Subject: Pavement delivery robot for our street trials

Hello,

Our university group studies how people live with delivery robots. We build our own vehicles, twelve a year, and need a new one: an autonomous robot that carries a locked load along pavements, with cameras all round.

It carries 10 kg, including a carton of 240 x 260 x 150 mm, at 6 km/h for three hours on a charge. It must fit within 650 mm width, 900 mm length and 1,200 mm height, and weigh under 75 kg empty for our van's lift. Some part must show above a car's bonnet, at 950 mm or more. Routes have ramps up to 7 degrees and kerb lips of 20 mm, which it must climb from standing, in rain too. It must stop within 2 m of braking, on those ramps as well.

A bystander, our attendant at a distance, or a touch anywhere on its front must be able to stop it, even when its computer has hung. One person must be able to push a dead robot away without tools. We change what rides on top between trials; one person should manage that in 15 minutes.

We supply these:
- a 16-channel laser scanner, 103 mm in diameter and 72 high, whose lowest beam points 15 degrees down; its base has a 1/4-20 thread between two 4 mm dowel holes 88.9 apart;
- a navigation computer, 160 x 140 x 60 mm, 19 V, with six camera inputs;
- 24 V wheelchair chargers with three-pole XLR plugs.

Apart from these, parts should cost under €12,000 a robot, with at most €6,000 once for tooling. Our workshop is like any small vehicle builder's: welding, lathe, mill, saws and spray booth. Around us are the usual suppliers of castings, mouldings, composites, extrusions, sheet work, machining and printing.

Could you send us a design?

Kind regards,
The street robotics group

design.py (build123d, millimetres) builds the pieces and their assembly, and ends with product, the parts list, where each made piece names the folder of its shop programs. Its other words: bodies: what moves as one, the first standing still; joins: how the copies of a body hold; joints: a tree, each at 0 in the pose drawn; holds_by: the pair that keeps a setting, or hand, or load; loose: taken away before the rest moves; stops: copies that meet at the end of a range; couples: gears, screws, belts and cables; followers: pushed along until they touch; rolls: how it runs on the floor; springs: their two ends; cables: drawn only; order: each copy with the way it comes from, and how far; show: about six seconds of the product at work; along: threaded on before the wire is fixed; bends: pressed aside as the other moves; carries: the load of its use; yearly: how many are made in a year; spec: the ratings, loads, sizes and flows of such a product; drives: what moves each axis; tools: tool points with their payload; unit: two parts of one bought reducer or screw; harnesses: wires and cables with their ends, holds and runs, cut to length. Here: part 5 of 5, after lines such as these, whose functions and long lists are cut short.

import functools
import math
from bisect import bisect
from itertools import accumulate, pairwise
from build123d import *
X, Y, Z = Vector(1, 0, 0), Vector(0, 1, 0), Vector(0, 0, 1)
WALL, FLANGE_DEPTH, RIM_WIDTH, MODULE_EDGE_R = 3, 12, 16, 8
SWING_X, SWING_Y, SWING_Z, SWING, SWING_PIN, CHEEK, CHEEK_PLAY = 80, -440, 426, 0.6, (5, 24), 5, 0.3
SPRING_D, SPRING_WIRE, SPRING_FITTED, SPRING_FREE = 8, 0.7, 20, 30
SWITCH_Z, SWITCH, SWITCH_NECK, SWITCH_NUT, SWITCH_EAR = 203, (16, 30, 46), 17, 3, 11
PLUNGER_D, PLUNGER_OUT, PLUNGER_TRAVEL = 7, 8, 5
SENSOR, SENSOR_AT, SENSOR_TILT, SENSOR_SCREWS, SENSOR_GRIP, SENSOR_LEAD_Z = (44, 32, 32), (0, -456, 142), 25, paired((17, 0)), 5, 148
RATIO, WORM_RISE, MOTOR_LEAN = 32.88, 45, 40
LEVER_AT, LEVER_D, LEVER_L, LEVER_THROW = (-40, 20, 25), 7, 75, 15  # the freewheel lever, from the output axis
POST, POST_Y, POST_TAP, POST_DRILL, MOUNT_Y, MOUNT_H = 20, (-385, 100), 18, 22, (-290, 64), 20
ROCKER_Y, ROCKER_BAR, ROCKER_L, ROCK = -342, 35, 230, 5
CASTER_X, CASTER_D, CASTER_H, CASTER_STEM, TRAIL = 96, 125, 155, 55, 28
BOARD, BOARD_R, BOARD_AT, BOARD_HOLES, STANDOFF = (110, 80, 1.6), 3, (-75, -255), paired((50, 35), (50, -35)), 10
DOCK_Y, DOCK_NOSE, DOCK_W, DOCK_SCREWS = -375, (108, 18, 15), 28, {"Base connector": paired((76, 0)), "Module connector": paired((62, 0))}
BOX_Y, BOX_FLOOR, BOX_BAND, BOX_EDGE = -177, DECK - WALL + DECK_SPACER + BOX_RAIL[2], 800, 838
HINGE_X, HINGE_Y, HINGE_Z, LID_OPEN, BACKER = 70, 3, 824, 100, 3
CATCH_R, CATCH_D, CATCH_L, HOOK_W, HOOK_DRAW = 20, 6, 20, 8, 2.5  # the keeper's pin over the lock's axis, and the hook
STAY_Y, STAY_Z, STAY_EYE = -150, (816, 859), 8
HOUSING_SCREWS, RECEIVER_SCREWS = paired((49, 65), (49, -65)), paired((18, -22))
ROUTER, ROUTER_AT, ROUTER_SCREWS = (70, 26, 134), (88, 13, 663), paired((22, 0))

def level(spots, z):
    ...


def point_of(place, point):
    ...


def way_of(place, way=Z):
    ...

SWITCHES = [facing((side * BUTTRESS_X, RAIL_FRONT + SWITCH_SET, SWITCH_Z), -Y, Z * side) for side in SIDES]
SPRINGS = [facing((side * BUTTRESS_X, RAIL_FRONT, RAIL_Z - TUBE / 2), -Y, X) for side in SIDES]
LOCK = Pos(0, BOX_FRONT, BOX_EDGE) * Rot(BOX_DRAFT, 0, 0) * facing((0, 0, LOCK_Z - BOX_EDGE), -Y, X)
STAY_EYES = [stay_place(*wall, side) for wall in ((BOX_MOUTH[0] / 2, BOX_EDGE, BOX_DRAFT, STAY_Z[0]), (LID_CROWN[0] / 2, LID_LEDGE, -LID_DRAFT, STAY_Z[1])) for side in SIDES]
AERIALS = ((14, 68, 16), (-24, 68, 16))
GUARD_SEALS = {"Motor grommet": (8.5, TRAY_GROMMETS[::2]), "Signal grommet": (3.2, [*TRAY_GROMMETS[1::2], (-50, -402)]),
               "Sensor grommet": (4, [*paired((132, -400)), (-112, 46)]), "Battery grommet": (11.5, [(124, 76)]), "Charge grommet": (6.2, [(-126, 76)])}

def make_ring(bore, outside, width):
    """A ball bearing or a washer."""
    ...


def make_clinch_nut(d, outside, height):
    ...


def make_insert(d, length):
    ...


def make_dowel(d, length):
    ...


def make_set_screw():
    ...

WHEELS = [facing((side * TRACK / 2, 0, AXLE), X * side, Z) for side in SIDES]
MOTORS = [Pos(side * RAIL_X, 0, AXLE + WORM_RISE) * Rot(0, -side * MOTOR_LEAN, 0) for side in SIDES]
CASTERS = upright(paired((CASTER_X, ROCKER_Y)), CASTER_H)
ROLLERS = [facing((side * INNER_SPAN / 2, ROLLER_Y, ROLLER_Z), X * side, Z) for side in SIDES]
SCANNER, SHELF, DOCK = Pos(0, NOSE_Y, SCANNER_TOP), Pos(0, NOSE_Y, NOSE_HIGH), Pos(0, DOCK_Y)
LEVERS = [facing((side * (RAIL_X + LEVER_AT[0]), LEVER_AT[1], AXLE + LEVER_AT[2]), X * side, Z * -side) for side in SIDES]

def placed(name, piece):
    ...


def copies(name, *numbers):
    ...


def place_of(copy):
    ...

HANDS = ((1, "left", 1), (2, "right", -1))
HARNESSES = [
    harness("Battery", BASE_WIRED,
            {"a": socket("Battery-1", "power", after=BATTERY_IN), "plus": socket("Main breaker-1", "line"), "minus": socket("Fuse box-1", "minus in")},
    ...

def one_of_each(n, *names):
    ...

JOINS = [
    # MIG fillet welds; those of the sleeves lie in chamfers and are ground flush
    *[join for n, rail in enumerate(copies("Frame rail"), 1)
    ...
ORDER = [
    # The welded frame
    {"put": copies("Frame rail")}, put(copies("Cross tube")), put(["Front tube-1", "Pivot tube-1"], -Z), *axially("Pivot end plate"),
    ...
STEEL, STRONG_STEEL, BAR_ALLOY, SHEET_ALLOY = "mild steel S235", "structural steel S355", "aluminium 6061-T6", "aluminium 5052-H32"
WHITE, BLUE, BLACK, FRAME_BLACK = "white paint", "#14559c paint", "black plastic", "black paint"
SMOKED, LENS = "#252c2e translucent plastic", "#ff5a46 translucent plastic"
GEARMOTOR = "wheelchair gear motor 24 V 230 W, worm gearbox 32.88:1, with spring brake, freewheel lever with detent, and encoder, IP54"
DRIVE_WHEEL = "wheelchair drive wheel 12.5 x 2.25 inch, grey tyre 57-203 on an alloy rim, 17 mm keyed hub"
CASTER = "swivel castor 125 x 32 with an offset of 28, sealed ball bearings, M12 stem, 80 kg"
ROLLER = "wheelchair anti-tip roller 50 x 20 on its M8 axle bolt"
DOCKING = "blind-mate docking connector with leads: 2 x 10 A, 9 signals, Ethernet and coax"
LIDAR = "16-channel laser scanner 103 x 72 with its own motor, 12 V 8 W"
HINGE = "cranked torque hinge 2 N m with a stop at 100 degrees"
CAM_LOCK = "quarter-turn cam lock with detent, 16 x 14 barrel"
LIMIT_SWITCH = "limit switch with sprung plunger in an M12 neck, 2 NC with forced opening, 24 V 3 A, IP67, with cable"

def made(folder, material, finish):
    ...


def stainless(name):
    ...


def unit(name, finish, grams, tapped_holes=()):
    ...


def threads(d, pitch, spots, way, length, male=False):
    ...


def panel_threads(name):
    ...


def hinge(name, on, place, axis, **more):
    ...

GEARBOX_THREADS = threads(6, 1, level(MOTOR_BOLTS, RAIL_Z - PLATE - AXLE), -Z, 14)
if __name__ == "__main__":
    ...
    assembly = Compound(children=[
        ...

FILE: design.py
        *placed("Tray nut", make_clinch_nut(4, 7.9, 2)),  # Tray nut
        *placed("Floor nut", make_clinch_nut(4, 7.9, 2)),  # Floor nut
        *placed("Hatch nut", make_clinch_nut(4, 7.9, 2)),  # Hatch nut
        *placed("Deck nut", make_clinch_nut(4, 7.9, 2)),  # Deck nut
        *placed("Strap nut", make_clinch_nut(5, 8.7, 2)),  # Strap nut
        *placed("Module nut", make_clinch_nut(6, 11, 4)),  # Module nut
        *placed("Standoff", make_ring(3, 4.2, STANDOFF)),  # Standoff
        *placed("Seam insert", make_insert(4, 6)),  # Seam insert
        *placed("Collar insert", make_insert(4, 6)),  # Collar insert
        *placed("Pole insert", make_insert(4, 6)),  # Pole insert
        *placed("Lug insert", make_insert(5, 8)),  # Lug insert
        *placed("Shelf insert", make_insert(5, 8)),  # Shelf insert
        *placed("Hanger pin", make_dowel(*SWING_PIN)),  # Hanger pin
        *placed("Scanner dowel", make_dowel(4, 12)),  # Scanner dowel
        *placed("Keeper pin", make_dowel(CATCH_D, CATCH_L)),  # Keeper pin
        *placed("Pole screw", make_set_screw()),  # Pole screw
    ])

product = {
    "name": "Pavement delivery robot",
    "yearly": 12,
    "pieces": {
        "Frame rail": made("frame_rail", STRONG_STEEL, FRAME_BLACK),
        "Cross tube": made("cross_tube", STEEL, FRAME_BLACK),
        "Front tube": made("front_tube", STEEL, FRAME_BLACK),
        "Pivot tube": made("pivot_tube", STRONG_STEEL, FRAME_BLACK),
        "Pivot end plate": made("pivot_end_plate", STEEL, FRAME_BLACK),
        "Tail bar": made("tail_bar", STEEL, FRAME_BLACK),
        "Anti-tip arm": made("anti_tip_arm", STEEL, FRAME_BLACK),
        "Skid": made("skid", STRONG_STEEL, FRAME_BLACK),
        "Pivot lug": made("pivot_lug", STRONG_STEEL, FRAME_BLACK),
        "Pivot gusset": made("pivot_gusset", STRONG_STEEL, FRAME_BLACK),
        "Motor plate": made("motor_plate", STEEL, FRAME_BLACK),
        "Small sleeve": made("small_sleeve", STEEL, FRAME_BLACK),
        "Large sleeve": made("large_sleeve", STEEL, FRAME_BLACK),
        "Tapped sleeve": made("tapped_sleeve", STEEL, FRAME_BLACK),
        "Floor pan": made("floor_pan", STEEL, "zinc steel"),
        "Battery strap": made("battery_strap", STEEL, "zinc steel"),
        "Battery chock": made("battery_chock", STEEL, "zinc steel"),
        "Battery stop": made("battery_stop", STEEL, "zinc steel"),
        "Service panel": made("service_panel", STEEL, "zinc steel"),
        "Rocker beam": made("rocker_beam", BAR_ALLOY, "aluminium"),
        "Pivot bush": made("pivot_bush", "phosphor bronze", "bronze"),
        "Pivot sleeve": made("pivot_sleeve", "stainless steel 303", "stainless steel"),
        "Locating pin": made("locating_pin", "stainless steel 303", "stainless steel"),
        "Lock cam": made("lock_cam", "stainless steel 304", "stainless steel"),
        "Base post": made("base_post", BAR_ALLOY, "aluminium"),
        "Module post": made("module_post", BAR_ALLOY, "aluminium"),
        "Foot rail": made("foot_rail", BAR_ALLOY, "aluminium"),
        "Deck spacer": made("deck_spacer", BAR_ALLOY, "aluminium"),
        "Box rail": made("box_rail", BAR_ALLOY, "aluminium"),
        "Electronics tray": made("electronics_tray", SHEET_ALLOY, "aluminium"),
        "Splash guard": made("splash_guard", SHEET_ALLOY, "aluminium"),
        "Top plate": made("top_plate", SHEET_ALLOY, "aluminium"),
        "Module floor": made("module_floor", SHEET_ALLOY, "aluminium"),
        "Deck plate": made("deck_plate", SHEET_ALLOY, "aluminium"),
        "Nose bracket": made("nose_bracket", SHEET_ALLOY, "aluminium"),
        "Camera bracket": made("camera_bracket", SHEET_ALLOY, "aluminium"),
        "Hinge backer": made("hinge_backer", SHEET_ALLOY, "aluminium"),
        "Lock backer": made("lock_backer", SHEET_ALLOY, "aluminium"),
        "Face panel": made("face_panel", "PA12", WHITE),
        "Bumper left": made("bumper_left", "PA12", WHITE),
        "Bumper right": made("bumper_right", "PA12", WHITE),
        "Side panel left": made("side_panel_left", "PA12", WHITE),
        "Side panel right": made("side_panel_right", "PA12", WHITE),
        "Tail panel left": made("tail_panel_left", "PA12", WHITE),
        "Tail panel right": made("tail_panel_right", "PA12", WHITE),
        "Rear hatch": made("rear_hatch", "PA12", WHITE),
        "Nose collar": made("nose_collar", "PA12", WHITE),
        "Chin frame": made("chin_frame", "PA12", WHITE),
        "Wheel disc": made("wheel_disc", "PA12", WHITE),
        "Tablet case": made("tablet_case", "PA12", WHITE),
        "Tablet stand": made("tablet_stand", "PA12", WHITE),
        "Radio housing": made("radio_housing", "PA12", WHITE),
        "Radio cover": made("radio_cover", "PA12", WHITE),
        "Shoulder strip left": made("shoulder_strip_left", "PA12", "#55595f paint"),
        "Shoulder strip right": made("shoulder_strip_right", "PA12", "#55595f paint"),
        "Front lens left": made("front_lens_left", "resin", LENS),
        "Front lens right": made("front_lens_right", "resin", LENS),
        "Rear lens left": made("rear_lens_left", "resin", LENS),
        "Rear lens right": made("rear_lens_right", "resin", LENS),
        "Nose rim": made("nose_rim", "PA12", BLUE),
        "Wheel ring": made("wheel_ring", "PA12", BLUE),
        "Upper shelf": made("upper_shelf", BAR_ALLOY, "#1650a8 anodised aluminium"),
        "Lower shelf": made("lower_shelf", "PA12", BLUE),
        "Nose liner": made("nose_liner", "PA12", BLACK),
        "Port bezel": made("port_bezel", "PA12", BLACK),
        "Tail bracket": made("tail_bracket", "PA12", BLACK),
        "Lock keeper": made("lock_keeper", "PA12", BLACK),
        "Stay eye": made("stay_eye", "PA12", BLACK),
        "Speaker duct": made("speaker_duct", "PA12", BLACK),
        "Bolt guide": made("bolt_guide", "PA12", BLACK),
        "Front hanger": made("front_hanger", "PA12", BLACK),
        "Freewheel handle": made("freewheel_handle", "PA12", "red paint"),
        "Bumper spring": made("bumper_spring", "stainless steel 304", "stainless steel"),
        "Pole cap": made("pole_cap", "PA12", BLACK),
        "Dome": made("dome", "PC", SMOKED),
        "Chin window": made("chin_window", "acrylic", SMOKED),
        "Port window": made("port_window", "acrylic", SMOKED),
        "Module shell": made("module_shell", "ASA", "white plastic"),
        "Cargo tub": made("cargo_tub", "ASA", "#26292f plastic"),
        "Cargo lid": made("cargo_lid", "ASA", "#26292f plastic"),
        "Battery mat": made("battery_mat", "rubber", "black rubber"),
        "Tablet pad": made("tablet_pad", "foam", "black foam"),
        "Battery pad": made("battery_pad", "foam", "black foam"),
        "Shoulder gasket": made("shoulder_gasket", "foam", "white foam"),
        "Hatch gasket": made("hatch_gasket", "foam", "black foam"),
        "Tail gasket": made("tail_gasket", "foam", "white foam"),
        "Dome gasket": made("dome_gasket", "foam", "black foam"),
        "Guard seal": made("guard_seal", "foam", "black foam"),
        "Speaker seal": made("speaker_seal", "foam", "black foam"),
        "Sensor baffle": made("sensor_baffle", "foam", "black foam"),
        "Fan filter": made("fan_filter", "foam", "black foam"),
        "Pennant": made("pennant", "fabric", "#e0283c fabric"),
        "Base board": made("base_board", "FR4", "green plastic"),
        "Gearbox left": unit(GEARMOTOR, "aluminium", 1500, GEARBOX_THREADS),
        "Gearbox right": unit(GEARMOTOR, "aluminium", 1500, GEARBOX_THREADS),
        "Freewheel lever": unit(GEARMOTOR, "zinc steel", 35),
        "Motor": unit(GEARMOTOR, "black paint", 1450),
        "Brake": unit(GEARMOTOR, "zinc steel", 500),
        "Encoder": unit(GEARMOTOR, BLACK, 40),
        "Armature": unit(GEARMOTOR, "steel", 1150),
        "Output shaft": unit(GEARMOTOR, "steel", 700, threads(8, 1.25, [(0, 0, 100.5)], -Z, 22)),
        "Output bearing": unit(GEARMOTOR, "steel", 69),
        "Armature bearing": unit(GEARMOTOR, "steel", 19),
        "Wheel key": unit("parallel key DIN 6885 B 6x6x40", "steel", 11),
        "Wheel rim": unit(DRIVE_WHEEL, "aluminium", 900),
        "Tyre": {**unit(DRIVE_WHEEL, "#77797b rubber", 1200), "material": "rubber"},
        "Wheel washer": unit("large washer ISO 7093, 8.4 x 24 x 2", "stainless steel", 6),
        "Pan washer": unit("large washer ISO 7093, 5.3 x 15 x 1.2", "stainless steel", 1.5),
        "Panel washer": unit("large washer ISO 7093, 5.3 x 15 x 1.2", "stainless steel", 1.5),
        "Keeper washer": unit("large washer ISO 7093, 4.3 x 12 x 1", "stainless steel", 0.8),
        "Keeper seal": unit("bonded sealing washer 4.3 x 12", "black paint", 0.8),
        "Bumper bush": unit("spacer bush 5.3 x 8 x 10", "stainless steel", 2.2),
        "Bumper washer": unit("large washer ISO 7093, 5.3 x 15 x 1.2", "stainless steel", 1.5),
        "Nose washer": unit("large washer ISO 7093, 6.4 x 18 x 1.6", "stainless steel", 3),
        "Box washer": unit("bonded sealing washer 6.4 x 19", "stainless steel", 3),
        "Flag pole": unit("pultruded glass-fibre rod 5 mm, cut to length", BLACK, 18),
        "Caster stem": unit(CASTER, "zinc steel", 170, threads(12, 1.75, [(0, 0, CASTER_STEM)], -Z, 30, male=True)),
        "Caster fork": unit(CASTER, "zinc steel", 360),
        "Caster wheel": unit(CASTER, "dark grey rubber", 350),
        "Roller axle": unit(ROLLER, "zinc steel", 28, threads(8, 1.25, [(0, 0, -3)], -Z, 14, male=True)),
        "Anti-tip roller": unit(ROLLER, BLACK, 40),
        "Buffer": {**unit("polyurethane rubber buffer 25 x 30, 90 Shore A, with M6 stud", "black rubber", 30, threads(6, 1, [(0, 0, 0)], -Z, 10, male=True)),
                   "material": "rubber"},
        "Rubber mount": unit("anti-vibration mount 19 x 20, M5 at both ends", "black rubber", 16, threads(5, 0.8, [(0, 0, 0)], Z, 8) + threads(5, 0.8, [(0, 0, MOUNT_H)], -Z, 8)),
        "Battery": unit("LiFePO4 battery 24 V 30 Ah, IP65, with 60 A protection board (BMS), thermistor, XT90 socket, XT30 charge port fused 7.5 A "
                        "and a charge counter on an isolated SMBus port (M8)", "#2f4f7f plastic", 7000),
        "Main breaker": unit("thermal circuit breaker and main switch 32 V 30 A, sealed to the panel", "red plastic", 120, panel_threads("Main breaker")),
        "Charge socket": unit("XLR charging socket 3-pole 16 A, D size, sealed to the panel", BLACK, 30, panel_threads("Charge socket")),
        "Charge cap": {**unit("push-in rubber cap with a pull tab, for a 40 hole", "white rubber", 6), "material": "rubber EPDM"},
        "Reset button": unit("push button 16 mm with leads, 1 NO, 24 V 2 A, IP67", "blue plastic", 15, threads(16, 1, [(0, 0, 0)], -Z, 12, male=True)),
        "Reset nut": unit("panel nut M16 x 1", "zinc steel", 4, threads(16, 1, [(0, 0, 0)], Z, 4)),
        **{name: unit(f"{DOCKING}, {half}", BLACK, 110, threads(4, 0.7, level(DOCK_SCREWS[name], 0), way, 10))
           for name, half, way in (("Base connector", "floating socket half", -Z), ("Module connector", "pin half", Z))},
        "Fan": unit("fan 60 x 20 with finger guards, 24 V 2 W", BLACK, 55, panel_threads("Fan")),
        "Module fan": unit("fan 60 x 20 with finger guards, 12 V 1.2 W", BLACK, 55, panel_threads("Fan")),
        "Fuse box": unit("panel fuse box 32 V 100 A with bus bars, blade fuses 5, 3, 3, 3 and 1 A and a spare", BLACK, 250, panel_threads("Fuse box")),
        "Contactor": unit("contactor 80 A with a mirror contact, coil 24 V 4 W with suppressor", BLACK, 130),
        "Motor driver": unit("dual motor driver 24 V 2 x 32 A with encoder, enable and precharge inputs and two low-side brake outputs", "black anodised aluminium", 300),
        "Safety relay": unit("two-channel safety relay 24 V 2 W with monitored start, feedback loop and four safety contacts", "yellow plastic", 170),
        "Computer converter": unit("DC-DC converter 24 V to 19 V 5 A", "aluminium", 280),
        "Scanner converter": unit("DC-DC converter 24 V to 12 V 3 A", "aluminium", 110),
        "Scanner interface": unit("scanner interface box 12 V, Ethernet", "grey plastic", 90),
        "Computer": unit("navigation computer 19 V 50 W with six camera inputs", "black anodised aluminium", 1600),
        "Inertial unit": unit("inertial sensor, USB 5 V 0.5 W", "orange plastic", 35),
        "USB hub": unit("powered industrial USB hub, 9 to 36 V in, ports of 5 V 2.4 A each", "black anodised aluminium", 120),
        "Camera": unit("wide-angle camera 30 x 30, 120 degrees, IP67, 1 W over coax", BLACK, 45, panel_threads("Camera")),
        "Speaker": unit("weatherproof speaker 66 mm, 8 ohm 3 W", BLACK, 110, panel_threads("Speaker")),
        "Scanner body": unit(LIDAR, "aluminium", 500, threads(6.35, 1.27, [(0, 0, 0)], -Z, 9)),
        "Scanner window": unit(LIDAR, "#0b1c38 plastic", 30),
        "Scanner rotor": unit(LIDAR, BLACK, 300),
        "Scanner screw": unit("socket cap screw 1/4-20 x 5/8", "stainless steel", 7, threads(6.35, 1.27, [(0, 0, 0)], -Z, 15.9, male=True)),
        "Ground sensor": unit("time-of-flight range sensor with a 60 degree field, potted, IP67, 5 V 0.5 W", BLACK, 50, threads(3, 0.5, [(x, 0, 0) for x, _ in SENSOR_SCREWS], -Z, 8)),
        "Lamp": unit("self-adhesive amber LED module 24 V 1 W", "orange plastic", 10),
        "Stop button": unit("emergency stop mushroom head 40 mm, for a 22.3 to 22.7 hole", "red plastic", 35, threads(22, 1.5, [(0, 0, -2)], -Z, 16, male=True)),
        "Stop contacts": unit("stop switch block with ring nut, 2 NC, 24 V 3 A", "yellow plastic", 35, threads(22, 1.5, [(0, 0, 0)], -Z, 15)),
        "Bumper switch": unit(LIMIT_SWITCH, BLACK, 60, threads(12, 1, [(0, 0, 0)], Z, SWITCH_NECK, male=True)),
        "Switch plunger": unit(LIMIT_SWITCH, "stainless steel", 6),
        "Switch nut": unit("panel nut M12 x 1", "stainless steel", 3, threads(12, 1, [(0, 0, 0)], Z, SWITCH_NUT)),
        "Stop receiver": unit("radio stop receiver 24 V 2 W, two contacts, IP65", "#8b8fa0 plastic", 220,
                              threads(4, 0.7, level(RECEIVER_SCREWS, WALL), Z, 10) + threads(6, 0.75, AERIALS, -Y, 8)),
        "Whip aerial": unit("tilting whip antenna", "white plastic", 14, threads(6, 0.75, [(0, 0, 0)], -Z, 6, male=True)),
        "Stub aerial": unit("stub antenna", BLACK, 10, threads(6, 0.75, [(0, 0, 0)], -Z, 6, male=True)),
        "Router": unit("outdoor 5G router with satellite receiver, USB 5 V 6 W", "white plastic", 240, threads(4, 0.7, level(ROUTER_SCREWS, 0), Z, 9)),
        "Tablet": unit("6.5 inch touch tablet, IP65, USB 5 V 5 W", "#66788a plastic", 230),
        "Tablet plug": unit("angled USB-C plug, moulded on its cable", BLACK, 3),
        "Tray grommet": {**unit("grommet for a 20 hole in 2 mm", "black rubber", 2), "material": "rubber EPDM"},
        **{name: {**unit(f"split sealing grommet for a {bore} cable, 20 hole in 1 mm", "black rubber", 2), "material": "rubber EPDM"} for name, (bore, _) in GUARD_SEALS.items()},
        "Coax grommet": {**unit("split sealing grommet for a 2.8 cable, 18 hole in 6 mm", "black rubber", 3), "material": "rubber EPDM"},
        "Thin cable seal": {**unit("split sealing grommet for a 3.5 cable, 20 hole in 6 mm", "black rubber", 3), "material": "rubber EPDM"},
        "Thick cable seal": {**unit("split sealing grommet for a 5 cable, 20 hole in 6 mm", "black rubber", 3), "material": "rubber EPDM"},
        "Deck plug": {**unit("blind grommet for a 12 hole in 6 mm", "white rubber", 1), "material": "rubber EPDM"},
        "Lid seal": {**unit("self-adhesive hollow EPDM sponge profile 8 x 5.5, cut to length", "black foam", 16), "material": "foam"},
        "Tie mount": unit("self-adhesive cable tie mount 19 x 19", BLACK, 1),
        "Tub leaf": unit(HINGE, "black paint", 35),
        "Lid leaf": unit(HINGE, "black paint", 30),
        "Lock body": unit(CAM_LOCK, "black paint", 35, threads(16, 1, [(0, 0, -1)], -Z, 13, male=True)),
        "Lock plug": unit(CAM_LOCK, "chrome", 18, threads(4, 0.7, [(0, 0, -18)], Z, 10)),
        "Lock nut": unit("panel nut M16 x 1", "zinc steel", 4, threads(16, 1, [(0, 0, 0)], Z, 4)),
        "Motor screw": stainless("ISO4017 M6x16"),
        "Wheel screw": stainless("ISO4762 M8x20"),
        "Post bolt": stainless("ISO4762 M6x40"),
        "Nose bolt": stainless("ISO4762 M6x40"),
        "Plate screw": stainless("ISO7380 M6x16"),
        "Module post screw": stainless("ISO7380 M6x25"),
        "Box screw": stainless("ISO7380 M6x16"),
        "Mount bolt": stainless("ISO7380 M5x30"),
        "Tray screw": stainless("ISO7380 M5x8"),
        "Strap screw": stainless("ISO7380 M5x8"),
        "Pan bolt": stainless("ISO4762 M5x12"),
        "Panel bolt": stainless("ISO4762 M5x12"),
        "Pivot bolt": stainless("ISO4762 M12x80"),
        "Bar bolt": stainless("ISO4762 M8x20"),
        "Stop screw": stainless("ISO7380 M5x12"),
        "Bumper bolt": stainless("ISO4762 M5x20"),
        "Tail bolt": stainless("ISO7380 M5x40"),
        "Base connector screw": stainless("ISO7380 M4x12"),
        "Module connector screw": stainless("ISO7380 M4x10"),
        "Tray unit screw": stainless("ISO4762 M4x8"),
        "Floor unit screw": stainless("ISO4762 M4x8"),
        "Camera foot screw": stainless("ISO4762 M4x8"),
        "Board screw": stainless("ISO7380 M3x6"),
        "Service screw": stainless("ISO7380 M3x8"),
        "Nose camera screw": stainless("ISO7380 M3x8"),
        "Module unit screw": stainless("ISO7380 M3x8"),
        "Hatch screw": stainless("ISO4762 M4x10"),
        "Collar screw": stainless("ISO4762 M4x10"),
        "Router screw": stainless("ISO4762 M4x10"),
        "Sensor screw": stainless("ISO4762 M3x12"),
        "Shelf screw": stainless("ISO4762 M5x16"),
        "Seam screw": stainless("ISO4762 M4x12"),
        "Shell screw": stainless("ISO7380 M5x12"),
        "Module bolt": stainless("ISO4762 M6x25"),
        "Deck screw": stainless("ISO7380 M4x16"),
        "Receiver screw": stainless("ISO7380 M4x20"),
        "Rail screw": stainless("ISO4762 M6x30"),
        "Cam screw": stainless("ISO7380 M4x8"),
        "Case screw": stainless("TAPPING 2.9x9.5"),
        "Cover screw": stainless("TAPPING 2.9x9.5"),
        "Chin screw": stainless("TAPPING 2.9x16"),
        "Hinge rivet": stainless("RIVET 4x10"),
        "Keeper screw": {"bought": "ISO7380 M4x16", "finish": "black paint"},
        "Keeper nut": {"bought": "ISO10511 M4"},
        "Lock rivet": stainless("RIVET 3x11"),
        "Caster nut": {"bought": "ISO7040 M12"},
        "Pivot nut": {"bought": "ISO7040 M12"},
        "Roller nut": {"bought": "ISO7040 M8"},
        "Nose nut": {"bought": "ISO7040 M6"},
        "Pin nut": {"bought": "ISO7040 M5"},
        "Pivot washer": stainless("ISO7089 M12"),
        "Tray nut": {"bought": "CLINCH M4"},
        "Floor nut": {"bought": "CLINCH M4"},
        "Hatch nut": {"bought": "CLINCH M4"},
        "Deck nut": {"bought": "CLINCH M4"},
        "Strap nut": {"bought": "CLINCH M5"},
        "Module nut": {"bought": "CLINCH M6"},
        "Standoff": {"bought": "STANDOFF M3x10"},
        "Seam insert": {"bought": "INSERT M4x6"},
        "Collar insert": {"bought": "INSERT M4x6"},
        "Pole insert": {"bought": "INSERT M4x6"},
        "Lug insert": {"bought": "INSERT M5x8"},
        "Shelf insert": {"bought": "INSERT M5x8"},
        "Hanger pin": stainless("ISO2338 5x24"),
        "Scanner dowel": stainless("ISO2338 4x12"),
        "Keeper pin": stainless("ISO2338 6x20"),
        "Pole screw": stainless("ISO4026 M4x8"),
    },
    "bodies": {
        "chassis": ["Frame rail-1"],
        **{f"{hand} wheel": one_of_each(n, "Output shaft", "Wheel key", "Wheel rim", "Tyre", "Wheel washer", "Wheel screw", "Wheel disc", "Wheel ring") for n, hand, _ in HANDS},
        **{f"{hand} armature": [f"Armature-{n}"] for n, hand, _ in HANDS},
        "rocker": ["Rocker beam-1", *copies("Pivot bush"), *copies("Buffer"), *copies("Caster stem"), *copies("Caster nut")],
        **{f"{hand} swivel": [f"Caster fork-{n}"] for n, hand, _ in HANDS},
        **{f"{hand} caster": [f"Caster wheel-{n}"] for n, hand, _ in HANDS},
        **{f"{hand} roller": [f"Anti-tip roller-{n}"] for n, hand, _ in HANDS},
        "scanner": ["Scanner rotor-1"],
        "bumper": ["Face panel-1", "Bumper left-1", "Bumper right-1", *copies("Seam insert"), *copies("Seam screw"), *copies("Hanger pin")],
        **{f"{hand} plunger": [f"Switch plunger-{n}"] for n, hand, _ in HANDS},
        **{f"{hand} freewheel": one_of_each(n, "Freewheel lever", "Freewheel handle") for n, hand, _ in HANDS},
        "charge cap": ["Charge cap-1"],
        "lock": ["Lock plug-1", "Lock cam-1", "Cam screw-1"],
        "lid": ["Cargo lid-1", "Lid seal-1", "Lock keeper-1", *copies("Lid leaf"), *copies("Hinge backer", 3, 4),
                *copies("Stay eye", 3, 4), *copies("Hinge rivet", 5, 6, 7, 8), "Keeper pin-1",
                *copies("Keeper screw"), *copies("Keeper seal"), *copies("Keeper washer"), *copies("Keeper nut")]},
    "joints": [
        *[hinge(f"{hand} wheel", "chassis", WHEELS[n - 1], X) for n, hand, _ in HANDS],
        *[hinge(f"{hand} armature", "chassis", MOTORS[n - 1], Y) for n, hand, _ in HANDS],
        hinge("rocker", "chassis", place_of("Rocker beam-1"), Y, range=[-ROCK, ROCK], holds_by="load"),  # the ground under the casters sets it
        *[hinge(f"{hand} swivel", "rocker", CASTERS[n - 1], Z) for n, hand, _ in HANDS],
        *[hinge(f"{hand} caster", f"{hand} swivel", place_of(f"Caster wheel-{n}"), X) for n, hand, _ in HANDS],
        *[hinge(f"{hand} roller", "chassis", ROLLERS[n - 1], X) for n, hand, _ in HANDS],
        hinge("scanner", "chassis", SCANNER, Z),
        hinge("bumper", "chassis", Pos(0, SWING_Y, SWING_Z), X, range=[0, SWING]),
        *[{"name": f"{hand} plunger", "type": "slide", "on": "chassis", "moves": f"{hand} plunger", "at": list(SWITCHES[n - 1].position), "axis": list(Y),
           "range": [0, PLUNGER_TRAVEL]} for n, hand, _ in HANDS],
        *[hinge(f"{hand} freewheel", "chassis", LEVERS[n - 1], -X, range=[0, LEVER_THROW], holds_by=[f"Gearbox {hand}-1", f"Freewheel lever-{n}"]) for n, hand, _ in HANDS],
        {"name": "charge cap", "type": "slide", "on": "chassis", "moves": "charge cap", "at": list(place_of("Charge cap-1").position), "axis": list(Y),
         "range": [0, 30], "loose": True, "holds_by": ["Charge cap-1", "Rear hatch-1"]},  # it sticks in its well, and is pulled out to charge
        hinge("lock", "chassis", LOCK, way_of(LOCK), range=[0, 90], holds_by=["Lock body-1", "Lock plug-1"]),
        hinge("lid", "chassis", Pos(0, HINGE_Y, HINGE_Z), -X, range=[0, LID_OPEN], after={"lock": 90}, holds_by=["Tub leaf-1", "Lid leaf-1"])],
    "stops": [{"joint": "rocker", "at": -ROCK, "between": ["Buffer-1", "Pivot tube-1"]},
              {"joint": "rocker", "at": ROCK, "between": ["Buffer-2", "Pivot tube-1"]},
              {"joint": "bumper", "at": 0, "between": ["Bumper left-1", "Bumper bush-1"]},
              {"joint": "bumper", "at": SWING, "between": ["Bumper left-1", "Front tube-1"]},
              {"joint": "lid", "at": LID_OPEN, "between": ["Lid leaf-1", "Tub leaf-1"]}],  # the stay cords come taut just before, and take the hand's force
    "springs": [{"copy": copy, "from": ["chassis", list(place.position)], "to": ["bumper", list(point_of(place, Z * SPRING_FITTED))]}
                for copy, place in zip(copies("Bumper spring"), SPRINGS)],
    "followers": [{"joint": f"{hand} plunger", "between": [f"Switch plunger-{n}", f"Bumper {hand}-1"], "toward": -1} for n, hand, _ in HANDS],
    # Stay cords, 258 between their knots; they hang in loops in the shut box
    "cables": [{"d": 3, "finish": "black fabric", "through": [["chassis", list(point_of(low, Z * STAY_EYE)), [0, -1, 0]],
                                                               ["lid", list(point_of(high, Z * STAY_EYE)), [0, 1, 0]]]}
               for low, high in zip(STAY_EYES[:2], STAY_EYES[2:])],
    "couples": [{"follows": f"{hand} armature", "drive": f"{hand} wheel", "ratio": RATIO, "between": one_of_each(n, "Armature", "Output shaft"), "unit": True}
                for n, hand, _ in HANDS],

    # 1.1 N m an ampere: 8 A without end, 25 A at the driver's limit; 600 degrees a second is 6 km/h.
    # Wet, the tyres brake it at 2.1 m/s2 on the level, and at 1.3, 0.9 and 0.4 down 5, 7 and 10 degrees. By the slope that the inertial unit tells,
    # the driver's ramp is 1, 0.8 and 0.3 there, and the controller holds 2 km/h on descents over 7 degrees.
    # It backs off any slope over 8 degrees, by the median over a metre: the routes have 7, and a lip tilts it further for only a third of a metre.
    # The nose lifts at 3.1 m/s2 (1.4 up 10 degrees), as in an emergency stop in reverse; the rollers catch it at 12 degrees.
    "drives": [*[{"joint": f"{hand} wheel", "by": [f"Gearbox {hand}-1", f"Output shaft-{n}"], "rated": 8.8, "peak": 27.5, "speed": 600, "brake": True} for n, hand, _ in HANDS],
               {"joint": "scanner", "by": ["Scanner body-1", "Scanner rotor-1"], "rated": 0.02, "peak": 0.05, "speed": 3600}],  # the scanner's own motor; its torques are estimates
    "rolls": {"along": [0, -1, 0], "wheels": [*[[f"{hand} wheel", f"Tyre-{n}"] for n, hand, _ in HANDS], *[[f"{hand} caster", f"Caster wheel-{n}"] for n, hand, _ in HANDS]]},
    "bends": [["Pennant-1", "Cargo lid-1"], ["Shoulder gasket-1", "Face panel-1"], *[["Guard seal-1", f"Bumper {hand}-1"] for _, hand, _ in HANDS]],
    "tools": [{"on": "Cargo tub-1", "at": [0, BOX_Y, BOX_FLOOR + WALL], "payload_kg": 10}],
    "carries": [{"on": ["Cargo tub-1"], "newtons": 100}],
    "joins": JOINS,
    "order": ORDER,
    "harnesses": HARNESSES,
    "show": [{"move": {"roll": 600, "scanner": 1440}, "seconds": 2}, {"move": {"lock": 90}, "seconds": 0.4},
             {"move": {"lid": 85}, "seconds": 1}, {"move": {"lid": 0}, "seconds": 1}, {"move": {"lock": 0}, "seconds": 0.4},
             {"move": {"roll": 300, "left swivel": 180, "right swivel": 180, "scanner": 2520}, "seconds": 1.5}],
    "spec": {"grams": 60000, "size": [560, 800, 1080], "volts": 24, "watts": 180, "run_hours": 3}}
